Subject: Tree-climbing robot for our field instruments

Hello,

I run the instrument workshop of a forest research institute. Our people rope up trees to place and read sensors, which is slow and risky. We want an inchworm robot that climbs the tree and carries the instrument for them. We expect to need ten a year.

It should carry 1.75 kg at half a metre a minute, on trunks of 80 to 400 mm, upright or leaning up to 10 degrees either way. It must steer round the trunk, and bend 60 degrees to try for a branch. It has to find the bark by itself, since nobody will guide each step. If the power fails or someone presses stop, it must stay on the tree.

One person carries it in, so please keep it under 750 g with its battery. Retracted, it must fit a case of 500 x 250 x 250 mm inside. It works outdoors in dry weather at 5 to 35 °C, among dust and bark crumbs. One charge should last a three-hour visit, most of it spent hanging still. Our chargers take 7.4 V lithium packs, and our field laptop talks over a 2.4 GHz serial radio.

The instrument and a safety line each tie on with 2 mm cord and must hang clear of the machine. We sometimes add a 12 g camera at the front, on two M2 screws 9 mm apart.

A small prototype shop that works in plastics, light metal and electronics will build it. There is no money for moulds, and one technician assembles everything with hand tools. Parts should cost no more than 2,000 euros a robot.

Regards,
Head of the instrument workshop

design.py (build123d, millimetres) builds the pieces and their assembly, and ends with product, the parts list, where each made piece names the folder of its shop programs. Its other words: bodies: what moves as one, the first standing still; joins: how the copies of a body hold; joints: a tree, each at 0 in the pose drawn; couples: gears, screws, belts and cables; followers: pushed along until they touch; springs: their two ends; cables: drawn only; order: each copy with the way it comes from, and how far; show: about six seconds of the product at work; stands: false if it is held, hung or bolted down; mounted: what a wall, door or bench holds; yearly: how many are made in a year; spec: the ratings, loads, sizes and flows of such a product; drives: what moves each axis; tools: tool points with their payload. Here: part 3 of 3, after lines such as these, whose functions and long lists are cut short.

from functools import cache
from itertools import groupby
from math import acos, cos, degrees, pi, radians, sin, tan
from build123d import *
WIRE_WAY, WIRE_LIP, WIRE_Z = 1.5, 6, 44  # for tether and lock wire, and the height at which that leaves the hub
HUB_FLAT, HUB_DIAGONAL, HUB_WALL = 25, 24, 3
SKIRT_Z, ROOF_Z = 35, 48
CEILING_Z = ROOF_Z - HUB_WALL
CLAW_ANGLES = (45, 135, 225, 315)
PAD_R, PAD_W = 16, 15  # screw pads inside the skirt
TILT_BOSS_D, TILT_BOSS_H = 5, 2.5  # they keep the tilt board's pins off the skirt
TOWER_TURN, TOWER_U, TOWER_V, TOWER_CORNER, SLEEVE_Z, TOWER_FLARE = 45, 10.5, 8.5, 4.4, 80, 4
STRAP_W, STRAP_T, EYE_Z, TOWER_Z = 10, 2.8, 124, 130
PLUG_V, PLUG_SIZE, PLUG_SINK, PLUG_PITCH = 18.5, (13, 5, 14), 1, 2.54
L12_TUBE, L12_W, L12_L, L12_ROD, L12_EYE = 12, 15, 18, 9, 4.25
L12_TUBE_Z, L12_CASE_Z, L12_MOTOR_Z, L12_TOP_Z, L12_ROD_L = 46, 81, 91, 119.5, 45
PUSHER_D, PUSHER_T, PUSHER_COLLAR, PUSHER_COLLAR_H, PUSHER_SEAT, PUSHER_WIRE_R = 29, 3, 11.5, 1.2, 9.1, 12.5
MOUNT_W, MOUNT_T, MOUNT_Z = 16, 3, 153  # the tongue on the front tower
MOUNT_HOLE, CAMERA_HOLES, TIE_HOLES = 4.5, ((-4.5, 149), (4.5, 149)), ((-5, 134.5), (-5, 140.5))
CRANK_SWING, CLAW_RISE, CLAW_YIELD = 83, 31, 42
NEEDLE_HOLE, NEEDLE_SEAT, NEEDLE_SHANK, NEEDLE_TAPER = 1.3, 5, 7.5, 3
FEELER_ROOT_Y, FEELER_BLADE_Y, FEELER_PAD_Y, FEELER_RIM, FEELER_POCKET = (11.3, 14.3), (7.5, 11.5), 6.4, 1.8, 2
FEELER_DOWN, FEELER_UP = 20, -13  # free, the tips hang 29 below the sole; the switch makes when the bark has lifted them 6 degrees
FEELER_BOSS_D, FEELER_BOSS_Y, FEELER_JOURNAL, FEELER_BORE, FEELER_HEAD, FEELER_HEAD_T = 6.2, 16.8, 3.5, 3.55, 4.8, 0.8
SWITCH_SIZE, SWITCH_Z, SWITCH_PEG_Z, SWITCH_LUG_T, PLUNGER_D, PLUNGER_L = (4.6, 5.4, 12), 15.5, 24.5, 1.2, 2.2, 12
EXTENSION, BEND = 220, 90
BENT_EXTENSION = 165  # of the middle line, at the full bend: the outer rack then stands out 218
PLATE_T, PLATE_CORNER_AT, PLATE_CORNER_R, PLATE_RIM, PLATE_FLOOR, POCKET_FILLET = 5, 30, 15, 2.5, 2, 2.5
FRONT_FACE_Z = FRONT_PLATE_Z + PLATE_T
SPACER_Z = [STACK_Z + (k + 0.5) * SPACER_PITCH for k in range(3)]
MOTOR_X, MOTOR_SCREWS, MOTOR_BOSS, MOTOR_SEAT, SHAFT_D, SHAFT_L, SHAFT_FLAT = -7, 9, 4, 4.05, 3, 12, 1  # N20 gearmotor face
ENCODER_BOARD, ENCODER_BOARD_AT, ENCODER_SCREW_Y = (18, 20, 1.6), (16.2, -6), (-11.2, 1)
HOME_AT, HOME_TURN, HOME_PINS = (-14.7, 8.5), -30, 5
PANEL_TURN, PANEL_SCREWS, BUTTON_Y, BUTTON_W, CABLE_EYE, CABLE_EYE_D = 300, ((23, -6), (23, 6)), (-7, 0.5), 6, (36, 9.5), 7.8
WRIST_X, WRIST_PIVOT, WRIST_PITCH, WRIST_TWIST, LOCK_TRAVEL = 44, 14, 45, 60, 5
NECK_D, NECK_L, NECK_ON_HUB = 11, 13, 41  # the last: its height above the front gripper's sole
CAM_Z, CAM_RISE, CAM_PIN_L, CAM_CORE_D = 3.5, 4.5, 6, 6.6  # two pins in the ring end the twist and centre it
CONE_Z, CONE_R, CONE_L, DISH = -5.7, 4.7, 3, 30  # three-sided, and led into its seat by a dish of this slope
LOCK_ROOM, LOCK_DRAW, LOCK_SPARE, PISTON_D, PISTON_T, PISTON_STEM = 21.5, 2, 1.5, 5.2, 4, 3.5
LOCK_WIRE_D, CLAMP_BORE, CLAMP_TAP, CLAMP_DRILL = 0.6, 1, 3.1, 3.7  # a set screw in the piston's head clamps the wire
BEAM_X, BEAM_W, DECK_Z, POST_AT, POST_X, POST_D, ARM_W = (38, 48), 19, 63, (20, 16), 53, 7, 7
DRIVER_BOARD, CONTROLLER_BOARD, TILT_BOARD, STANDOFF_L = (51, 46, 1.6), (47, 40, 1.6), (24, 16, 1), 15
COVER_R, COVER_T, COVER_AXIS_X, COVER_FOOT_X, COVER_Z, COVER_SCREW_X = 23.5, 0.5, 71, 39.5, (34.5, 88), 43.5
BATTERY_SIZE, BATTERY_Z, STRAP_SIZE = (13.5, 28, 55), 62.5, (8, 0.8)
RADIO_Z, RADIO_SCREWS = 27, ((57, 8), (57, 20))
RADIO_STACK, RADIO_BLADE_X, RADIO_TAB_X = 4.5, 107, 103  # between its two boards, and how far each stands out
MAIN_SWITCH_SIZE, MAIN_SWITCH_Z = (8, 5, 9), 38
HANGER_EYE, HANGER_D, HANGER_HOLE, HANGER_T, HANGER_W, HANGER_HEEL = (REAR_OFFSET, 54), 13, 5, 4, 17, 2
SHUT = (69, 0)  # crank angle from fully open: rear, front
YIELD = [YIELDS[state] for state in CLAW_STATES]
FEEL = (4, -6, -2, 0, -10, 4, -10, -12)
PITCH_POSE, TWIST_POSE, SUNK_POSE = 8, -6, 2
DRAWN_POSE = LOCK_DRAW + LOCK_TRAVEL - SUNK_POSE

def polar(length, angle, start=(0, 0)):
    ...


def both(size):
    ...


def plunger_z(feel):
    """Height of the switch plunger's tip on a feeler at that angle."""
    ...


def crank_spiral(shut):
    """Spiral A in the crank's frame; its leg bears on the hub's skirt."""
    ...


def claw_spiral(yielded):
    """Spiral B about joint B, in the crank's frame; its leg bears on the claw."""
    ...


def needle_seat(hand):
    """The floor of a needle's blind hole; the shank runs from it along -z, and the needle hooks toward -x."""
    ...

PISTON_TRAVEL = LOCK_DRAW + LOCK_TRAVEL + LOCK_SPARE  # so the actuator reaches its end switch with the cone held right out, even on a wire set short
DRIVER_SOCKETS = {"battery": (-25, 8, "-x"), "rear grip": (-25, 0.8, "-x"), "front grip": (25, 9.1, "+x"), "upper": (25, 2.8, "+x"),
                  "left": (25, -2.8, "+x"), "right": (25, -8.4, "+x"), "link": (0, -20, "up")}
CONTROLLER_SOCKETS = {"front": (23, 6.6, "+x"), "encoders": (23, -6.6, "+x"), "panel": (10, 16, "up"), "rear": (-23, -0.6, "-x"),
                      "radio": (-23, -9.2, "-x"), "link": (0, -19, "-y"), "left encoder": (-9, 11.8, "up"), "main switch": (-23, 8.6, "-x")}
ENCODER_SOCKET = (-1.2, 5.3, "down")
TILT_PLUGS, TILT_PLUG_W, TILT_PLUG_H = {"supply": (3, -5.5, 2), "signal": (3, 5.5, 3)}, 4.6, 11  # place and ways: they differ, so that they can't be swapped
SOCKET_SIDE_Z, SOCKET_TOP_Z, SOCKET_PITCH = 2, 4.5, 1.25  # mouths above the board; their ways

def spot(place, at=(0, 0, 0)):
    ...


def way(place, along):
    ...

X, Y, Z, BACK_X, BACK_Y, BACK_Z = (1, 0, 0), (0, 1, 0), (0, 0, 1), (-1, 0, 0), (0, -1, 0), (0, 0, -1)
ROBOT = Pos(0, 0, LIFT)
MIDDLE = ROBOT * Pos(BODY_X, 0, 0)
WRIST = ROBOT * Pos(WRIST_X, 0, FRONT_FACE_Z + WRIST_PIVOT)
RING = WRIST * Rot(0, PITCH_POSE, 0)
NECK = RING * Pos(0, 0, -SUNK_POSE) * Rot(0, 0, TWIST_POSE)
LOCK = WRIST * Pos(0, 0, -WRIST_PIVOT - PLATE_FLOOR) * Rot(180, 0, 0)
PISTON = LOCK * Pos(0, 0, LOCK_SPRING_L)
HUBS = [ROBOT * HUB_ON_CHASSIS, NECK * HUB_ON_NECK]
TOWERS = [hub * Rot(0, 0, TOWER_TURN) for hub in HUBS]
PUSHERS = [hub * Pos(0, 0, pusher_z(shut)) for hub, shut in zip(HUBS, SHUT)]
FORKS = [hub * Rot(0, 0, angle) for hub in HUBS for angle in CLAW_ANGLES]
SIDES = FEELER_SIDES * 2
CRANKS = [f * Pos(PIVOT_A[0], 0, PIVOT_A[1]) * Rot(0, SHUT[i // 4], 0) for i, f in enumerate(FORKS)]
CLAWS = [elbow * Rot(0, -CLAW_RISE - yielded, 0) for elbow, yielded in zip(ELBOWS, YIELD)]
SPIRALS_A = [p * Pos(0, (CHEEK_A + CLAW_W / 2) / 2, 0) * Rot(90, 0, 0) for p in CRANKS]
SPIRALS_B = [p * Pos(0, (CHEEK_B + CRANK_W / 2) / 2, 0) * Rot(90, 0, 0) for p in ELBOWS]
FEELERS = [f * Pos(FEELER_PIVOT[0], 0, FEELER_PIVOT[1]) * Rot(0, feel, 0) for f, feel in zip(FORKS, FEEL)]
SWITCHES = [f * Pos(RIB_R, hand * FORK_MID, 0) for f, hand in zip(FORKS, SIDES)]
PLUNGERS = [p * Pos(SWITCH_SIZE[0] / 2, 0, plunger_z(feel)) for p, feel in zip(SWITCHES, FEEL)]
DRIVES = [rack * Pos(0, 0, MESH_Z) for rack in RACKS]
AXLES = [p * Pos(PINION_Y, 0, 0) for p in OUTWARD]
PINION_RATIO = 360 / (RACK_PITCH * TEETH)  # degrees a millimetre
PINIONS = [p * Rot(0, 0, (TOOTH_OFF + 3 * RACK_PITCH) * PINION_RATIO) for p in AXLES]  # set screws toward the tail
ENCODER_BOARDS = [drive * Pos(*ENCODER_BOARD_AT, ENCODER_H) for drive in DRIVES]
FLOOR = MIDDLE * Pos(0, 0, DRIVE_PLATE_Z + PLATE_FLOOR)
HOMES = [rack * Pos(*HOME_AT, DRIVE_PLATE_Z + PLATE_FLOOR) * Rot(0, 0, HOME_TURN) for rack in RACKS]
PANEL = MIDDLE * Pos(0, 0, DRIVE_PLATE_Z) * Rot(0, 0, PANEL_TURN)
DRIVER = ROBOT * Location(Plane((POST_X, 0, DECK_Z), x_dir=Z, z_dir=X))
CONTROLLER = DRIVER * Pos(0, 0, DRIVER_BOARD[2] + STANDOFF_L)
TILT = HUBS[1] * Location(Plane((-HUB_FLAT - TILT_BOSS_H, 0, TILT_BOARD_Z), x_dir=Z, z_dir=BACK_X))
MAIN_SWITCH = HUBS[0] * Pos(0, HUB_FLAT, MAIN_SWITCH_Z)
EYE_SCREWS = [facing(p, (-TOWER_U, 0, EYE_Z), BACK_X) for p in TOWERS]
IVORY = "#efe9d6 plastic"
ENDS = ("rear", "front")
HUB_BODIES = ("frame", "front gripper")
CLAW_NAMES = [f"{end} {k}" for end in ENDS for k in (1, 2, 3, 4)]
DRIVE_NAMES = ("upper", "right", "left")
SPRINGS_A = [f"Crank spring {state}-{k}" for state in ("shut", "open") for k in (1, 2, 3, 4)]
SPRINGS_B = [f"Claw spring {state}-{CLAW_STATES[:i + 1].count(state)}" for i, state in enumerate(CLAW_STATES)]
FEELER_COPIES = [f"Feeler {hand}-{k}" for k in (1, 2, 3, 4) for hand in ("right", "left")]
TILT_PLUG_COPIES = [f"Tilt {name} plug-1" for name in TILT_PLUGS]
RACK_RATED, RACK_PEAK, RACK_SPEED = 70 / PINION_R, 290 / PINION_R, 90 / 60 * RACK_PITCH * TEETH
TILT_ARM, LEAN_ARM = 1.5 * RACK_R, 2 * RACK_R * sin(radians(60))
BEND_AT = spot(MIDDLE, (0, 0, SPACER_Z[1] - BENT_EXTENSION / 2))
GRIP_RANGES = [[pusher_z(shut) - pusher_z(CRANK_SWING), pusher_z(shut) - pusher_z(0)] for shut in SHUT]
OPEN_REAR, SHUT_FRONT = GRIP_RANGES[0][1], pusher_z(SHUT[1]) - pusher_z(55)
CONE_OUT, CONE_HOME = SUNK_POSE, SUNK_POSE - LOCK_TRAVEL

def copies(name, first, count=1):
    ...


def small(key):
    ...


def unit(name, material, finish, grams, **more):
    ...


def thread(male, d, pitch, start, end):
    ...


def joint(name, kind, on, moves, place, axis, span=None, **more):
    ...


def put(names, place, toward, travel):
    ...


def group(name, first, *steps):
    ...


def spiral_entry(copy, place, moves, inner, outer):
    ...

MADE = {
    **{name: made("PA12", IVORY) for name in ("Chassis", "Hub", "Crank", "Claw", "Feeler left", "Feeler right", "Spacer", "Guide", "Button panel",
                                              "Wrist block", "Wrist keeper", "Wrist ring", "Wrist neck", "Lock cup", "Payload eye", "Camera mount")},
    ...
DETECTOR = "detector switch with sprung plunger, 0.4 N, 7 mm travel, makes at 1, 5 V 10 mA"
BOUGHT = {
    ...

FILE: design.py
    "Encoder fork": unit("two-channel slotted optical switch with daylight filter, open collectors, 3.3 V 12 mA", "PBT-GF30", "black plastic", 0.5),
    "Code wheel": unit("code wheel 15, 24 slots, push-on hub for a 3 mm D-shaft", "acetal (POM)", "#8d9096 plastic", 0.2),
    "Touch switch": unit(DETECTOR, "PBT-GF30", "#86a58c plastic", 0.5),
    "Switch plunger": unit(DETECTOR, "acetal (POM)", "black plastic", 0.04),
    "Home switch": unit("detector switch 8 x 4 with kinked legs, 2 mm travel, makes at 0.6, 5 V 10 mA", "PBT-GF30", "#2a3fa8 plastic", 0.3),
    "Button": unit("push button 6 x 6, 5 V 50 mA", "PBT-GF30", "#f08a1c plastic", 0.3),
    "Main switch": unit("sub-miniature toggle switch, 28 V 0.4 A", "PBT-GF30", "#3a3d42 plastic", 1.2),
    "Relay": unit("signal relay 10 x 6.5 x 5.2, two changeovers 1 A, coil 3 V 33 mA, 4.5 V at most", "PBT-GF30", "black plastic", 0.7),
    "Gripper plug": unit("keyed plug and socket, 2 x 5 ways at 2.54, 3 A", "PBT-GF30", "black plastic", 1.8),
    **{f"Tilt {name} plug": unit(f"keyed header and plug, {count} ways at 2.54, 1 A", "PBT-GF30", "black plastic", 0.4) for name, (_, _, count) in TILT_PLUGS.items()},
    "Battery": unit("lithium polymer battery 7.4 V 800 mAh with protection, thermistor and JST plug", "lithium polymer", "#9ccb2b plastic", 48),
    "Battery strap": unit("hook-and-loop strap 8 mm", "fabric", "#7fae2a fabric", 0.5, flexible=True),
    "Radio": unit("radio module 2.4 GHz on its carrier board, serial, 3.3 V 50 mA", "FR4", "#23282b plastic", 5),
    "Rack springs": unit("helix drive cable 4.5, wire 1.0 at pitch 1.885 on 1 x 19 spring-steel strand 2.5, MoS2 dry film, three lengths of 293", "stainless spring steel 301",
                         "#4b4547 paint", 58, flexible=True),
    "Needle": unit("half-curved suture needle 1.2, hardened and blackened, 19 long", "stainless steel 420", "blackened steel", 0.15),
    "Long needle": unit("half-curved suture needle 1.2, hardened and blackened, 22 long", "stainless steel 420", "blackened steel", 0.16),
    "Standoff": unit("hexagon standoff M2 x 15, male-female", "brass", "brass", 1.7,
                     threads=[thread(True, 2, 0.4, (0, 0, 0), (0, 0, -5)), thread(False, 2, 0.4, (0, 0, STANDOFF_L), (0, 0, STANDOFF_L - 6))]),
    "Eye screw": unit("nylon pan head screw M4 x 25", "PA6", IVORY, 0.5, threads=[thread(True, 4, 0.7, (0, 0, 0), (0, 0, -25))]),
    "Eye spacer": unit("nylon spacer 4.2 x 7 x 3.5", "PA6", "black plastic", 0.1),
    "Crank pin": unit("centre-grooved pin 2.5 x 20 to ISO 8742, stainless", "stainless steel 303", "stainless steel", 0.77),
    "Claw pin": unit("centre-grooved pin 2.5 x 10 to ISO 8742, stainless", "stainless steel 303", "stainless steel", 0.38),
    "Eye nut": unit("nylon nut M4", "PA6", IVORY, 0.11, threads=[thread(False, 4, 0.7, (0, 0, 0), (0, 0, 3.2))]),
    **{name: {"bought": standard} for name, standard in {
        "Pusher screw": "ISO10642 M3x10", "Block screw": "ISO7045 M2x8", "Anchor screw": "ISO7045 M2.5x5", "Motor screw": "ISO7045 M1.6x5",
        "Set screw": "ISO4026 M2x3", "Clamp screw": "ISO4026 M2x3", "Bearing inner": "BEARING 683", "Bearing outer": "BEARING 683", "Bridge screw": "ISO7045 M2x8", "Frame screw": "ISO7045 M2x16",
        "Wrist clip": "DIN6799 7", "Insert": "INSERT M2x4", "Small screw": "TAPPING 2.2x6.5", "Saddle screw": "TAPPING 2.9x13", "Chassis screw": "TAPPING 2.9x9.5",
        "Payload screw": "TAPPING 2.2x13", "Board screw": "ISO7045 M2x5", "Frame dowel": "ISO2338 2.5x20", "Cam pin": "ISO2338 2x6"}.items()},
}

bodies = {
    "frame": ["Chassis-1"],
    "racks": ["Rack springs-1", *copies("Tail sleeve", 0, 3)],
    "front plate": ["Front plate-1", *copies("Spring anchor", 0, 3), *copies("Anchor screw", 0, 3), "Wrist block-1", "Wrist keeper-1", *small("keeper"),
                    *copies("Insert", 4, 2), *copies("Block screw", 0, 2), "Lock cup-1", "Lock spring-1"],
    "lock piston": ["Lock piston-1", "Clamp screw-1"],
    "wrist ring": ["Wrist ring-1", *copies("Cam pin", 0, 2)],
    "front gripper": ["Wrist neck-1", "Wrist clip-1", "Hub-2", "Actuator case-2", "Eye screw-2", "Eye nut-2", "Gripper plug-2", "Tilt board-1", *small("tilt"),
                      *TILT_PLUG_COPIES, *copies("Saddle screw", 2, 2), "Camera mount-1", *copies("Feeler pin", 4, 4), *copies("Touch switch", 4, 4),
                      *[screw for i in range(4, 8) for screw in small(f"switch {i}")]],
    **{f"spacer {k}": [f"Spacer-{k}"] for k in (1, 2, 3)},
}
joins = [["Battery strap-1", "Battery-1", "tie"], ["Battery strap-1", "Chassis-1", "tie"],
         *[[name, "Chassis-1" if k < 4 else "Wrist block-1", "press"] for k, name in enumerate(copies("Insert", 0, 6))],  # knurled, and melted in
         *[[name, "Button panel-1", "glue"] for name in copies("Button", 0, 2)], *[[name, "Tilt board-1", "solder"] for name in TILT_PLUG_COPIES],
         *[[name, "Wrist ring-1", "press"] for name in copies("Cam pin", 0, 2)], ["Main switch-1", "Hub-1", "glue"],
         *[[name, "Driver board-1", "solder"] for name in copies("Relay", 0, 2)]]
WRIST_FREE = {"extend": EXTENSION, "front grip": SHUT_FRONT}  # the lock wire is slack only while the front gripper is shut
joints = [
    joint("extend", "slide", "frame", "racks", DRIVES[0], Z, (0, EXTENSION)),
    # The body bends in an arc, as tightly as radius 34 at the inner spring, and twists only by its own give. The outer rack feeds RACK_R times the angle
    # more than the middle line
    {"name": "bend", "type": "ball", "on": "racks", "moves": "front plate", "at": BEND_AT, "axis": [0, 0, 1], "flexes": "Rack springs-1",
     "range": {"tilt": [-BEND, BEND], "lean": [-BEND, BEND], "turn": [-5, 5]}, "after": {"extend": BENT_EXTENSION}},
    # Pitched away from the bark, the tower lies down on the front plate's peak at 37 degrees; twisted aside, the wrist goes on to its stop
    joint("wrist pitch", "hinge", "front plate", "wrist ring", WRIST, Y, (-WRIST_PITCH - PITCH_POSE, WRIST_PITCH - PITCH_POSE), holds_by="load",
          after={**WRIST_FREE, "wrist.slide": CONE_OUT, "wrist.turn": 25 - TWIST_POSE}),
    # The lock wire draws the neck in: the cam pins turn it to the middle, and the two cones lock it
    joint("wrist", "turn-slide", "wrist ring", "front gripper", RING, Z, holds_by=["Wrist neck-1", "Wrist block-1"],
          after={**WRIST_FREE, "wrist pitch": -PITCH_POSE, "wrist.slide": CONE_OUT, "wrist.turn": -TWIST_POSE},
          range={"slide": [CONE_HOME, CONE_OUT], "turn": [-WRIST_TWIST - TWIST_POSE, WRIST_TWIST - TWIST_POSE]}),
    joint("lock piston", "slide", "front plate", "lock piston", PISTON, BACK_Z, (-DRAWN_POSE, PISTON_TRAVEL - DRAWN_POSE), holds_by="load"),
    *[joint(f"spacer {k + 1}", "slide", "frame", f"spacer {k + 1}", MIDDLE * Pos(0, 0, z), Z) for k, z in enumerate(SPACER_Z)],
]
# The tether lifts the spacers one after another, and spreads them evenly only at full length
couples = [{"follows": f"spacer {k + 1}", "drive": "extend", "ratio": ratio, "cable": True} for k, ratio in enumerate((0.25, 0.5, 0.75))]
followers, order = [], []
springs = [{"copy": "Lock spring-1", "from": ["front plate", spot(LOCK)], "to": ["lock piston", spot(PISTON)]}]

for g, (end, hub_body) in enumerate(zip(ENDS, HUB_BODIES)):
    n, place = g + 1, HUBS[g]
    bodies[f"{end} pusher"] = [f"Actuator rod-{n}", f"Pushing plate-{n}", f"Pusher screw-{n}"]
    joints.append(joint(f"{end} grip", "slide", hub_body, f"{end} pusher", place * Pos(0, 0, L12_TUBE_Z + 2), BACK_Z, GRIP_RANGES[g]))
    joins.append([f"Gripper plug-{n}", f"Hub-{n}", "glue"])
    steps = [put([f"Actuator case-{n}", f"Actuator rod-{n}"], place, Z, 125), put("Camera mount-1" if g else copies("Eye spacer", 0, 2), place, Z, 12),
             put(f"Eye screw-{n}", EYE_SCREWS[g], Z, 30), put(f"Eye nut-{n}", EYE_SCREWS[g], BACK_Z, 10),
             put(f"Pushing plate-{n}", place, BACK_Z, 50), put(f"Pusher screw-{n}", place, BACK_Z, 55), put(f"Gripper plug-{n}", place, Z, 90)]
    for i in range(4 * g, 4 * g + 4):
        k, name = i + 1, CLAW_NAMES[i]
        needles = [f"Needle-{k}", f"Long needle-{k}"]
        bodies |= {f"crank {name}": [f"Crank-{k}", f"Crank pin-{k}", f"Claw pin-{k}", SPRINGS_A[i], SPRINGS_B[i]], f"claw {name}": [f"Claw-{k}", *needles],
                   f"feeler {name}": [FEELER_COPIES[i]], f"plunger {name}": [f"Switch plunger-{k}"]}
        joins += [[f"Crank pin-{k}", f"Crank-{k}", "press"], [f"Claw pin-{k}", f"Crank-{k}", "press"], [f"Feeler pin-{k}", f"Hub-{n}", "press"],
                  *[[needle_name, f"Claw-{k}", "glue"] for needle_name in needles]]
        joints += [joint(f"crank {name}", "hinge", hub_body, f"crank {name}", CRANKS[i], Y, (-SHUT[g], CRANK_SWING - SHUT[g])),
                   joint(f"claw {name}", "hinge", f"crank {name}", f"claw {name}", CLAWS[i], BACK_Y, (-YIELD[i], CLAW_YIELD - YIELD[i]), holds_by="load"),
                   joint(f"feeler {name}", "hinge", hub_body, f"feeler {name}", FEELERS[i] * Pos(0, SIDES[i] * (FEELER_ROOT_Y[0] + FEELER_BOSS_Y) / 2, 0), Y,
                         (FEELER_UP - FEEL[i], FEELER_DOWN - FEEL[i]), holds_by="load"),
                   joint(f"plunger {name}", "slide", hub_body, f"plunger {name}", PLUNGERS[i] * Pos(0, 0, PLUNGER_L - 1), Z,
                         [plunger_z(feel) - plunger_z(FEEL[i]) for feel in (FEELER_DOWN, FEELER_UP)])]
        followers += [{"joint": f"crank {name}", "between": [f"Crank-{k}", f"Pushing plate-{n}"], "toward": 1},
                      {"joint": f"plunger {name}", "between": [f"Switch plunger-{k}", FEELER_COPIES[i]], "toward": -1}]
        springs += [spiral_entry(SPRINGS_A[i], SPIRALS_A[i], crank_spiral(SHUT[g]), f"crank {name}", hub_body),
                    spiral_entry(SPRINGS_B[i], SPIRALS_B[i], claw_spiral(YIELD[i]), f"crank {name}", f"claw {name}")]
        order += [group(f"tip {name}", f"Claw-{k}", put(needles, CLAWS[i] * needle_seat(0), BACK_Z, 12)),
                  group(f"finger {name}", f"Crank-{k}", put([SPRINGS_A[i], SPRINGS_B[i]], CRANKS[i], Y, 10), put(f"@tip {name}", CLAWS[i], X, 25),
                        put(f"Claw pin-{k}", CLAWS[i], Y, 15))]
        steps += [put(f"@finger {name}", place, BACK_Z, 50), put(f"Crank pin-{k}", FORKS[i], (0, -SIDES[i], 0), 25),
                  put([f"Touch switch-{k}", f"Switch plunger-{k}"], FORKS[i], X, 10), put(small(f"switch {i}"), FORKS[i], X, 10),
                  put(FEELER_COPIES[i], place, BACK_Z, 25), put(f"Feeler pin-{k}", FORKS[i], (0, SIDES[i], 0), 13)]
    order.append(group(f"{end} gripper", f"Hub-{n}", *steps))

for i, name in enumerate(DRIVE_NAMES):
    k, place = i + 1, DRIVES[i]
    bodies[f"{name} pinion"] = [f"Pinion-{k}", f"Motor shaft-{k}", f"Set screw-{k}", f"Bearing inner-{k}", f"Code wheel-{k}"]
    joints.append(joint(f"{name} pinion", "hinge", "frame", f"{name} pinion", AXLES[i], Z))
    # Each pinion feeds its own rack, and the three differ when the body bends
    couples.append({"follows": f"{name} pinion", "drive": "extend", "ratio": PINION_RATIO, "between": [f"Pinion-{k}", "Rack springs-1"]})
    joins += [[f"Bearing outer-{k}", f"Bearing plate-{k}", "press"], [f"Encoder fork-{k}", f"Encoder board-{k}", "solder"], [f"Code wheel-{k}", f"Pinion-{k}", "press"],
              [f"Home switch-{k}", "Drive plate-1", "press"], ["Rack springs-1", f"Spring anchor-{k}", "crimp"], ["Rack springs-1", f"Tail sleeve-{k}", "crimp"],
              *[[pin, f"Bearing plate-{k}", "press"] for pin in copies("Frame dowel", 2 * i, 2)]]
    order += [group(f"{name} bearing", f"Bearing plate-{k}", put([f"Bearing outer-{k}", f"Bearing inner-{k}"], place, BACK_X, 8),
                    put(copies("Frame dowel", 2 * i, 2), place, BACK_X, 6)),
              group(f"{name} encoder", f"Encoder board-{k}", put(f"Encoder fork-{k}", place, BACK_Z, 8)),
              group(f"{name} drive", f"Motor bracket-{k}", put([f"Motor case-{k}", f"Motor shaft-{k}"], place, BACK_X, 20), put(copies("Motor screw", 2 * i, 2), place, X, 20),
                    put(f"Pinion-{k}", place, X, 15), put(f"Set screw-{k}", PINIONS[i], BACK_X, 4), put(f"Guide-{k}", place, Y, 20),
                    put(f"@{name} bearing", place, X, 20), put([f"Bridge screw-{k}", f"Frame screw-{k}"], place, X, 25), put(f"Code wheel-{k}", place, X, 8),
                    put(f"@{name} encoder", place, Z, 12), put(copies("Board screw", 2 * i, 2), place, Z, 10))]

order += [
    group("tilt sensor", "Tilt board-1", put(TILT_PLUG_COPIES, TILT, Z, 8)),
    group("buttons", "Button panel-1", put(copies("Button", 0, 2), PANEL, X, 8)),
    group("driver", "Driver board-1", put(copies("Relay", 0, 2), DRIVER, Z, 8)),
    group("drives", "Drive plate-1", put(copies("Home switch", 0, 3), ROBOT, Z, 10), *[put(f"@{name} drive", ROBOT, BACK_Z, 20) for name in DRIVE_NAMES],
          put(small("guides"), ROBOT, Z, 12), put("@buttons", ROBOT, BACK_Z, 40), put(small("panel"), ROBOT, Z, 12)),
    group("wrist", "Wrist block-1", put(copies("Insert", 4, 2), WRIST, BACK_Z, 8), put("Wrist ring-1", WRIST, BACK_X, 30), put("Wrist neck-1", NECK, Z, 25),
          put("Wrist clip-1", NECK, BACK_X, 20), put("Cam pin-1", RING, BACK_X, 10), put("Cam pin-2", RING, X, 10), put("Wrist keeper-1", WRIST, BACK_X, 15),
          put(small("keeper"), WRIST, BACK_X, 10)),
    group("lock", "Lock cup-1", put("Lock piston-1", LOCK, BACK_Z, 27), put("Clamp screw-1", LOCK, BACK_X, 5), put("Lock spring-1", LOCK, BACK_Z, 25)),
    group("head", "Front plate-1", put("@wrist", ROBOT, Z, 10), put("@lock", ROBOT, BACK_Z, 10), put(copies("Block screw", 0, 2), ROBOT, BACK_Z, 30)),
    group("racks", "Rack springs-1", put(copies("Spring anchor", 0, 3), ROBOT, Z, 10), *[put(f"Spacer-{k}", ROBOT, BACK_Z, 300) for k in (3, 2, 1)]),
    {"put": ["Chassis-1"]}, put(copies("Insert", 0, 4), ROBOT, X, 10), put("Radio-1", ROBOT, X, 12), put(small("radio"), ROBOT, BACK_Z, 12),
    put("@driver", ROBOT, X, 60), put(copies("Standoff", 0, 4), ROBOT, X, 10),
    # Drives, battery and rear gripper are plugged into the open driver board
    {"put": ["@drives"], "path": [[0, 0, 0.01], [90, 0, 0]]}, put(copies("Chassis screw", 0, 3), ROBOT, Z, 15),
    put("Battery-1", ROBOT, BACK_X, 20), {"put": ["Battery strap-1"], "in_place": "wound"},
    put("@rear gripper", ROBOT, BACK_Z, 110), put(copies("Saddle screw", 0, 2), ROBOT, X, 20), put("Main switch-1", ROBOT, BACK_Y, 10),
    put("Payload eye-1", ROBOT, BACK_Z, 80), put(copies("Payload screw", 0, 2), ROBOT, BACK_Z, 80),
    # All sensors' leads and the front cable are plugged into the controller before the cover goes on
    put("Controller board-1", ROBOT, X, 45), put(copies("Board screw", 6, 4), ROBOT, X, 10),
    put("Cover-1", ROBOT, X, 70), put(small("cover")[:2], ROBOT, BACK_Y, 10), put(small("cover")[2:], ROBOT, Y, 10),
    put("@racks", ROBOT, Z, 280), put(copies("Tail sleeve", 0, 3), ROBOT, BACK_Z, 20), put("@head", ROBOT, Z, 10), put(copies("Anchor screw", 0, 3), ROBOT, Z, 10),
    put("@front gripper", NECK, Z, 100), put(copies("Saddle screw", 2, 2), NECK, X, 20), put("@tilt sensor", TILT, Z, 15), put(small("tilt"), TILT, Z, 10),
    # The lock wire has one ferrule, crimped on at the bench, and is threaded from the pushing plate through hub and wrist into the piston. With the body
    # extended, the cone home and the gripper LOCK_DRAW short of open, its tail is drawn straight and clamped. The same screw resets or releases it
]


# ================================================================ Cables
def lead(d, finish, *points):
    """A cable through (body, place, point, direction) points."""
    return {"d": d, "finish": finish, "through": [[body, spot(place, at), way(place, toward)] for body, place, at, toward in points]}


def on(body, place, *points):
    return [(body, place, at, toward) for at, toward in points]


def aboard(*points):
    return on("frame", ROBOT, *points)


def out_of(place, board, socket, aside=0, along=0):
    """Where a lead leaves a socket's mouth."""
    x, y, faces = socket
    z = {"up": board[2] + SOCKET_TOP_Z, "down": -SOCKET_TOP_Z}.get(faces, board[2] + SOCKET_SIDE_Z)
    return ("frame", place, (x + along, y + aside, z), {"+x": X, "-x": BACK_X, "-y": BACK_Y, "up": Z, "down": BACK_Z}[faces])


def into(end):
    return (*end[:3], [-v for v in end[3]])


def driver(name, aside=0):
    return out_of(DRIVER, DRIVER_BOARD, DRIVER_SOCKETS[name], aside)


def controller(name, aside=0, along=0):
    return out_of(CONTROLLER, CONTROLLER_BOARD, CONTROLLER_SOCKETS[name], aside, along)


def encoder(i, aside=0):
    return out_of(ENCODER_BOARDS[i], ENCODER_BOARD, ENCODER_SOCKET, aside)


def ways(count, pitch=SOCKET_PITCH):
    return [(k - (count - 1) / 2) * pitch for k in range(count)]


PANEL_WAYS = dict(zip(("start", "left", "right", "upper", "stop", "ground"), ways(6)))  # of the controller's J4, from its first pin
SPLICE, SPLICE_SLEEVE = (81, -16, 85), 4  # under the cover, the returns of buttons and home switches join one ground lead


def switch_feed(name, core):
    """Where a lead of a button or home switch starts: its return at the splice, its signal at its own way of J4."""
    (x, y, z), along = SPLICE, PANEL_WAYS[name]
    return aboard((SPLICE, Z)) if core > 0 else [controller("panel", along=along), *aboard(((x + 2.5, y + 0.6 * along + 1, z), Z))]


def into_coil(core):
    """Where one of the front cable's ten cores enters the coil."""
    return ("frame", PANEL, (*polar(COIL_D / 2 - 1.2, 36 * core, CABLE_EYE), COIL_Z), Z)


def ribbon_edge(coil):
    """The edge of the coiled ribbon, turn by turn beyond the panel's eye; each run of it goes with the nearest body."""
    points, stations = [], [(body, Vector(at), Vector(toward).normalized()) for body, at, toward in coil["through"][1:]]
    for (body, start, out), (next_body, end, inward) in zip(stations, stations[1:]):
        reach = (end - start).length / 3
        span = Edge.make_bezier(start, start + out * reach, end - inward * reach, end)
        quarters = 4 * round(span.length / COIL_PITCH)
        for k in range(quarters):
            across = Plane(span @ (k / quarters), x_dir=(span % (k / quarters)).cross(Vector(1, 0, -1)), z_dir=span % (k / quarters))
            points.append((body if 2 * k < quarters else next_body, Location(across), (*polar(COIL_D / 2, 90 * k), 0),
                           (*polar(1, 90 * k + 90), COIL_PITCH / (pi * COIL_D))))
    return [lead(0.4, "#a4a8ae plastic", *run) for _, run in groupby(points, key=lambda point: point[0])]


def touch_lead(i, core):
    """From a feeler's switch up the rib, and round to the gripper's plug; on the right it keeps below the roof, where a spring passes."""
    body, hub_place, tower_place, angle = HUB_BODIES[i // 4], HUBS[i // 4], TOWERS[i // 4], CLAW_ANGLES[i % 4]
    outside, low, inner = SWITCH_SIZE[0] - 0.6, CEILING_Z + 1.2, PLUG_V + 0.4
    high, way = ROOF_Z + 1.8 + (PLUG_PITCH if angle == 315 else 0), core * PLUG_PITCH / 2  # each lead has its own way in the plug
    # Radius, angle, height and heading of each point on the way round
    stations = {45: [(inner, 90, high, 180)], 135: [], 225: [(inner, 180, high, 85)],
                315: [(HUB_FLAT + 4.5, 292, low, 195), (HUB_FLAT + 2.3, 270, low, 180), (HUB_FLAT + 2, 222, low, 132), (HUB_FLAT - 1, 197, high, 70), (inner, 172, high, 65)]}[angle]
    hand = 1 if angle < 135 else -1
    points = on(body, SWITCHES[i], ((outside, 1.2 * core, SWITCH_Z + SWITCH_SIZE[2]), Z), ((outside, 0.4 * core, CEILING_Z - 4), Z))
    if not stations:
        return lead(0.6, YELLOW, *points, (body, tower_place, (way - 4, PLUG_V + PLUG_SIZE[1] / 2, high), BACK_Y))
    points.append((body, SWITCHES[i], (-2, 0.4 * core, low + 0.6), {45: (-1, 0, 0.7), 225: (-1, -0.3, 0.6), 315: (-0.6, -1, 0)}[angle]))
    points += [(body, hub_place, (*polar(r + 0.4 * core, turn), z), (*polar(1, heading), 0)) for r, turn, z, heading in stations]
    return lead(0.6, YELLOW, *points, (body, tower_place, (hand * PLUG_SIZE[0] / 2, PLUG_V + way, high), (-hand, 0, 0)))


RED, BLACK, GREY, WHITE, GREEN, YELLOW = "#a3202a plastic", "black rubber", "#cfd2d6 plastic", "#e9e6dc plastic", "#1f7a4d plastic", "#d9c23c plastic"
BLUE, PINK = "#23449c plastic", "#d9909c plastic"
CORES = ((RED, 1), (BLACK, -1))
PLUG_TOP, RIBBON_PITCH = ROOF_Z - PLUG_SINK + PLUG_SIZE[2], 1.27
BATTERY_END = BATTERY_Z + BATTERY_SIZE[2] / 2
# The front cable is retractile: a ten-core PUR ribbon, 6.35 wide, wound on a mandrel and heat-set. Beyond the panel's eye it has 18 turns, 430 of ribbon,
# which lie shut in an arch 125 long. They open as the body extends: to 320 at full stroke, and to 372 with the wrist pitched fully over.
COIL_D, COIL_PITCH, COIL_Z = 7.6, 6.6, -9
FOLD, FOLD_WAY = (-9, 0, TOWER_Z + 7.5), (0.3, 1, -0.5)  # where it is spliced to the tower's flat ribbon, over the upper strap
COIL = lead(COIL_D, GREY, *on("frame", PANEL, ((*CABLE_EYE, COIL_Z), Z), ((*CABLE_EYE, 0), Z)), ("front plate", ROBOT, (136, -50, 159), (0.75, 0.1, 0.65)),
            ("front gripper", ROBOT, (147, -38, 179), (0.1, 0.65, 0.75)), ("front gripper", TOWERS[1], FOLD, FOLD_WAY))

# Rails
#   7.4 V: battery, 800 mAh -> red and black leads -> driver J1 -> fuse 3 A -> Q1, switched by the main switch through controller J8; 2.7 A at most.
#          It feeds three TB6612 (1.2 A a bridge); the controller reads its level and halts at 6.6 V.
#   3.3 V: regulator U4 on the driver, 0.14 A -> flat link cable -> controller, radio, encoders, tilt sensor.
# Motors, each on a bridge and a keyed 1 A plug of its own; no brakes or fans
#   upper: U1 A, J2; right: U2 A, J3; left: U2 B, J4; 0.83 A stalled, on red and black leads. The controller cuts a motor whose encoder stands still.
#   front grip: U1 B, J5, through the coiled ribbon to the front gripper's plug; rear grip: U3 A, J6, to the rear gripper's plug; 0.45 A.
# Inputs of the controller
#   right and upper encoder: J3, whose middle way is the ground of both; left encoder: J7, each on its own white flat lead;
#   four front touch switches and the tilt sensor (I2C): J2, coiled ribbon;
#   four rear touch switches: J5, grey ribbon; three home switches, start button and stop button: a way each of J4, whose sixth is their ground, green leads; radio: J6.
# Stop: the button shorts RUN, which cuts all five drives and shorts their motors. The grippers' lead screws lock themselves, and the rear half holds
#   by the spur gears' friction; with the payload it sinks, at about 5 mm/s on the shorted motors, onto the tail sleeves.
# Power failure: relays K1 and K2 have a changeover for each rack motor, which joins one terminal to its bridge or, released, to the other terminal.
#   Their coils, in series on 7.4 V, take 41 mA while the racks run. RUN lets them go, and so does a voltage detector at 6 V, lest the sinking motors hold them in.
# Homing: the home switches only slow the motors. Each then runs on at a quarter of its force until its own rack stops on the spacers' eyes, and is zeroed there.
cables = [
    *[lead(1.7, finish, *aboard(((31 + k, -BATTERY_SIZE[1] / 2, BATTERY_END - 2), (-0.5, -1, 0.2)), ((22 + k, -21, 76), (-0.1, 0, -1)),
                                ((29 + k, -20, 50), (0.45, 0, -1)), ((43, -19, 27 + k), (1, 0.2, -0.5))), into(driver("battery", aside)))
      for finish, k, aside in ((RED, 0, 1.25), (BLACK, 1.8, -1.25))],
    lead(5, RED, *aboard(((24.5, -20.5, 64), (0.3, 0, -1)), ((28.5, -20, 53), (0.45, 0, -1)))),  # charging plug, and its sleeve
    lead(5, BLUE, *aboard(((28.5, -20, 53), (0.45, 0, -1)), ((33, -20, 44), (0.6, 0, -1)))),
    *[lead(0.9, RED, ("frame", MAIN_SWITCH, (MAIN_SWITCH_SIZE[0] / 2, MAIN_SWITCH_SIZE[1] / 2, MAIN_SWITCH_SIZE[2] - 2 + 2 * u), (1, 0.3, 0.3)),
           *aboard(((52 + u, -17, 17 - u), (0.9, 0, 1)), ((68, -13 + u, 27), (0.8, 0.4, 0.8))), into(controller("main switch", -u))) for u in ways(2)],
    lead(0.9, GREY, driver("link"), *aboard(((69.5, COVER_R - 1, DECK_Z), X)), into(controller("link"))),
    *[lead(0.9, finish, driver(name, 0.6 * hand), ("frame", AXLES[i], (3.6 * hand, -6.5, MOTOR_X - 25.4), Y), ("frame", AXLES[i], (3.6 * hand, -0.75, MOTOR_X - 24.7), Y))
      for i, name in enumerate(DRIVE_NAMES) for finish, hand in CORES],
    # Encoders: right, upper, left. Each lead takes 3.3 V to its board's first pin and ground to the fourth; the left one has a half twist for that
    *[lead(1, WHITE, controller("encoders", -u - 1.5 * SOCKET_PITCH), *aboard(((70 + u, 26, 93), (-0.5, 1, 0)), ((52 + u, 40 + u, 93), (-1, 0.6, 0.1))), into(encoder(1, -u)))
      for u in ways(4)],
    *[lead(1, WHITE, controller("encoders", u + 1.5 * SOCKET_PITCH), *aboard(((82, -3 - u, 92), (1, -0.6, 0)), ((102, -13 - u, 91.5), X), ((115, -5 - u, 93), (0.5, 1, 0.5))),
           into(encoder(0, -u))) for u in ways(4)],
    *[lead(1, WHITE, controller("left encoder", along=u), *aboard(((86 - u, -11, 66), Z), ((86.5, -11 - u, 75.5), Z), ((87 + u, -11, 85), Z), ((87 + u, -24, 91), (-0.3, -1, 0)),
                                                                  ((68, -39 - u, 92), (-1, -0.2, 0)), ((43, -46 - u, 92), (-1, 0.1, 0.4))), into(encoder(2, u))) for u in ways(4)],
    # Buttons and home switches
    *[lead(0.9, GREEN, *switch_feed(name, core), *on("frame", PANEL, ((36, y / 2 + 0.5 * core, -9), (0.3, 0, 1)), ((34, y + 2 * core, PLATE_T / 2 - BUTTON_W / 2), Z)))
      for name, y in zip(("start", "stop"), BUTTON_Y) for core in (-1, 1)],

    *[lead(0.8, GREEN, *switch_feed(name, core), *aboard(*way_round), *on("frame", home, ((core, 0, -14), Z), ((core * HOME_PINS / 2, 0, -PLATE_FLOOR - 1.5), Z)))
      for name, home, way_round in zip(DRIVE_NAMES, HOMES, ([((86, -4, 94), Y)], [((72, 12, 95), (-1, 0.6, 0))], [])) for core in (-1, 1)],
    lead(0.9, GREEN, controller("panel", along=PANEL_WAYS["ground"]), *aboard((SPLICE, Z))),
    lead(2.6, BLACK, *aboard(*[((*SPLICE[:2], SPLICE[2] + end), Z) for end in both(SPLICE_SLEEVE)])),  # sleeve over the splice
    # To the front gripper
    *[lead(1, GREY, controller("front", u), *aboard(((83 - 0.6 * u, -16 - 0.7 * u, 94.5), (1, -0.85, 0.15))), into_coil(k + 1)) for k, u in enumerate(ways(8))],
    *[lead(0.9, finish, driver("front grip", (hand - 1) * SOCKET_PITCH / 2), *aboard(((66, -13 - 0.6 * hand, 96.5), (1, -0.5, 0)), ((84, -22 - 0.6 * hand, 96.5), (1, -0.4, 0.1))), into_coil(hand / 2 - 0.5))
      for finish, hand in CORES],
    COIL, *ribbon_edge(COIL),
    *[lead(1.2, GREY, *on("front gripper", TOWERS[1], ((FOLD[0] + u / 2, *FOLD[1:]), FOLD_WAY), ((u, 13, L12_TOP_Z), (0.1, 0, -1)), ((u, 14, SLEEVE_Z + 8), BACK_Z),
                         ((u, PLUG_V, PLUG_TOP), BACK_Z)))
      for u in ways(10, RIBBON_PITCH)],
    *[lead(1.4, finish, *on("front gripper", TILT, ((x + 2, y, TILT_BOARD[2] + TILT_PLUG_H), (0.6, 0, 1)), ((x + 7, y, TILT_BOARD[2] + TILT_PLUG_H + 0.5), (1, 0, -0.6)),
                           ((x + 19, y / 2 - 1, 1), (0.55, 0, -0.8))),
           ("front gripper", TOWERS[1], (u, PLUG_V + PLUG_SIZE[1] / 2 - 0.5, PLUG_TOP), (0.2, -0.3, -1)))
      for finish, (x, y, _), u in zip((PINK, WHITE), TILT_PLUGS.values(), (-3, -5.5))],
    # To the rear gripper and the radio
    *[lead(1.2, GREY, *on("frame", TOWERS[0], ((u, PLUG_V, PLUG_TOP), Z), ((u, PLUG_V + 4.5, SLEEVE_Z), Y), ((u, PLUG_V + 9, PLUG_TOP + 9), BACK_Z)),
           *aboard(((60 + u, -15, 2), (0, 0.2, 1)), ((67 + u, -6, 27), (0.4, 0.4, 1))), into(controller("rear", u)))
      for u in ways(5, RIBBON_PITCH)],
    *[lead(0.9, finish, ("frame", TOWERS[0], (5 + 0.6 * hand, PLUG_V, PLUG_TOP), Z), *aboard(((69, -7 - 0.5 * hand, -2), Z), ((60, -3 - 0.5 * hand, 22), (-0.3, 0.2, 1))),
           into(driver("rear grip", 0.6 * hand))) for finish, hand in CORES],
    *[lead(0.9, finish, controller("radio", -u), *aboard(((79, 4 + u, 35.5), (1, -0.4, -0.5)), ((90 - u / 2, 3 + u, 30.5), (1, 0.2, -0.2))),
           *aboard(((RADIO_TAB_X - 8 - u, RADIO_SCREWS[0][1] + 1.2, RADIO_Z + RADIO_STACK - 1.5), Y))) for finish, u in zip((RED, WHITE, WHITE, BLACK), ways(4))],
    # On each gripper
    *[lead(0.9, finish, *on(body, place, ((hand * PLUG_PITCH / 2, PLUG_V - PLUG_SIZE[1] / 2, PLUG_TOP - 3), (0, -1, 1)), ((hand / 2, TOWER_V + 1, SLEEVE_Z - 8), Z),
                            ((hand / 2, TOWER_V + 1, L12_TOP_Z - 9), Z), ((hand, L12_W / 2, L12_TOP_Z - 2), (0, -1, 0.6))))
      for body, place in zip(HUB_BODIES, TOWERS) for finish, hand in CORES],
    *[lead(2.6, BLUE, *on(body, place, ((0, TOWER_V + 1.4, SLEEVE_Z - 10), Z), ((0, TOWER_V + 1.4, SLEEVE_Z), Z))) for body, place in zip(HUB_BODIES, TOWERS)],  # sleeves over the splices
    *[touch_lead(i, core) for i in range(8) for core in (-1, 1)],
    # Lacing cord takes the front cable's pull at both ends: behind the panel's eye, and through the camera mount's tongue
    lead(1.2, WHITE, *on("frame", PANEL, *[((*polar(COIL_D / 2 + 0.6, turn, CABLE_EYE), -6.2), (*polar(1, turn + 90), 0)) for turn in range(0, 361, 90)])),
    lead(0.8, WHITE, *on("front gripper", HUBS[1], ((2.8, TIE_HOLES[0][0], FOLD[2]), BACK_Z), ((0, *TIE_HOLES[0]), BACK_X), ((-6.5, -6, FOLD[2] - 4), BACK_X),
                         ((-11, -7, FOLD[2]), Z), ((-6.5, -6, FOLD[2] + 4.4), X), ((0, *TIE_HOLES[1]), X), ((2.8, TIE_HOLES[0][0], FOLD[2]), BACK_Z))),
    # The spacers' tether, knotted at each
    lead(0.4, WHITE, ("frame", FLOOR, (0, 0, -PLATE_FLOOR), Z), *[(f"spacer {k + 1}", MIDDLE, (0, 0, z), Z) for k, z in enumerate(SPACER_Z)],
         ("racks", MIDDLE, (0, 0, FRONT_FACE_Z), Z)),  # this end is knotted in the front plate
    # The lock wire, a PTFE-coated 7 x 7 strand, bared at the clamp, and its ferrule. The rising pushing plate slides up it, so it lies straight with the gripper shut
    lead(LOCK_WIRE_D, "stainless steel", ("lock piston", PISTON, (0, 0, PISTON_T + 4), BACK_Z), ("front plate", WRIST, (0, 0, -WRIST_PIVOT - 0.5), Z),
         *on("front gripper", NECK, ((0, 0, CONE_Z - CONE_L), Z), ((0.2, 0, CAM_Z), (0.1, 0, 1))),
         *on("front gripper", HUBS[1], ((HUB_FLAT, 0, WIRE_Z - 0.2), (-1, 0, 0.1)), ((PAD_R + WIRE_LIP, 0, WIRE_Z - (WIRE_WAY - LOCK_WIRE_D) / 2), BACK_X),
             ((PAD_R - LOCK_WIRE_D / 2, 0, WIRE_Z - WIRE_WAY / 2 - WIRE_LIP), (-0.1, 0, -1))),
         *on("front pusher", PUSHERS[1], ((PUSHER_WIRE_R, 0, PUSHER_T), BACK_Z), ((PUSHER_WIRE_R, 0, 0), BACK_Z))),
    lead(2.2, "brass", *on("front pusher", PUSHERS[1], ((PUSHER_WIRE_R, 0, 0), BACK_Z), ((PUSHER_WIRE_R, 0, -3), BACK_Z))),
]

# ================================================================ At work
STRIDE = EXTENSION - 15  # what is left of the racks steers
LOCKED = {"wrist.slide": CONE_HOME, "lock piston": LOCK_DRAW - DRAWN_POSE}
CENTRED = {"wrist pitch": -PITCH_POSE, "wrist.turn": -TWIST_POSE}
PAYLOAD_AT = spot(HUBS[0], (-HUB_FLAT - TILT_BOSS_H - HANGER_T / 2, *HANGER_EYE))
CLAW_BITE = spot(needle_seat(0), (0, 0, -NEEDLE_SHANK))
CLAW_PULL = [tip - pivot for tip, pivot in zip(spot(CLAWS[0], CLAW_BITE), spot(CRANKS[0]))]


def off_bark(g):
    """The feelers of a gripper hang free, and its claws lie on their stops."""
    return {f"{kind} {CLAW_NAMES[i]}": to for i in range(4 * g, 4 * g + 4) for kind, to in (("feeler", FEELER_DOWN - FEEL[i]), ("claw", -YIELD[i]))}


def on_bark(g):
    return dict.fromkeys(off_bark(g), 0)


product = {
    "name": "Inchworm tree-climbing robot",
    "yearly": 10,
    "pieces": {**{name: {"folder": name.lower().replace(" ", "_"), **piece} for name, piece in MADE.items()}, **BOUGHT},
    "bodies": bodies, "joins": joins, "joints": joints, "couples": couples, "followers": followers, "springs": springs, "order": order, "cables": cables,
    "drives": [
        # All three motors share the extension; the difference of their feeds bends the body.
        {"joint": "extend", "by": ["Motor case-1", "Motor shaft-1"], "rated": 3 * RACK_RATED, "peak": 3 * RACK_PEAK, "speed": RACK_SPEED},
        *[{"joint": f"bend.{axis}", "by": [f"Motor case-{k}", f"Motor shaft-{k}"], "with": "extend", "rated": RACK_RATED * arm / 1000, "peak": RACK_PEAK * arm / 1000,
           "speed": degrees(RACK_SPEED / arm)} for k, axis, arm in ((2, "tilt", TILT_ARM), (3, "lean", LEAN_ARM))],
        *[{"joint": f"{end} grip", "by": [f"Actuator case-{g + 1}", f"Actuator rod-{g + 1}"], "rated": 23, "peak": 42, "speed": 16} for g, end in enumerate(ENDS)],
    ],
    # The payload hangs from its eye on the rear half. The front gripper bears it only in line, while it holds and the racks draw the rest up
    # with 22 of their 50 N. Held out on the body, the front tower carries no more than the optional camera
    "tools": [{"on": "Payload eye-1", "at": PAYLOAD_AT, "payload_kg": 1.75}, {"on": "Camera mount-1", "at": spot(HUBS[1], (0, 0, MOUNT_Z)), "payload_kg": 0.012}],
    "stands": False, "mounted": ["Hub-1"],  # it hangs on the trunk by the needles of either gripper
    "spec": {"grams": 650, "volts": 7.4, "run_hours": 3,
             "work": [{"drive": f"{end} grip", "by": "motor", "out": f"crank {end} 1", "travel": CRANK_SWING, "newtons": 50, "rated": 23} for end in ENDS],
             # The payload; and robot and payload, 23.5 N, on one gripper: through the wrist, hung on its two upper claws, or borne sideways by all four
             "loads": [{"on": "Payload eye-1", "newtons": 17.2, "way": [0, 0, -1], "at": PAYLOAD_AT},
                       {"on": "Hub-2", "newtons": 23.5, "way": way(NECK, Z), "at": spot(HUBS[1], (HUB_FLAT, 0, NECK_ON_HUB))},
                       {"on": "Claw-1", "newtons": 16.6, "way": CLAW_PULL, "at": spot(CLAWS[0], CLAW_BITE)},
                       {"on": "Claw-2", "newtons": 8.3, "way": way(CLAWS[1], BACK_Y), "at": spot(CLAWS[1], CLAW_BITE)}]},
    "show": [
        {"move": CENTRED, "seconds": 0.2},
        {"move": {**LOCKED, **off_bark(1)}, "seconds": 0.2},
        {"move": {"extend": STRIDE}, "seconds": 1.2},
        {"move": {"bend.lean": 15}, "seconds": 0.5},
        {"move": {"bend.lean": 0, "bend.tilt": -15, **on_bark(1)}, "seconds": 0.6},
        {"move": {"front grip": SHUT_FRONT, "wrist.slide": CONE_OUT, "lock piston": -DRAWN_POSE}, "seconds": 0.7},
        {"move": {"rear grip": OPEN_REAR, "bend.tilt": 0, "wrist pitch": -PITCH_POSE - 15, "wrist.turn": 15, **off_bark(0)}, "seconds": 0.7},
        {"move": {"extend": 0, "wrist pitch": 0, "wrist.turn": 0}, "seconds": 1.2},
        {"move": {"rear grip": 0, **on_bark(0)}, "seconds": 0.6},
        {"move": {"front grip": 0, "wrist.slide": 0, "lock piston": 0}, "seconds": 0.5},
    ],
}
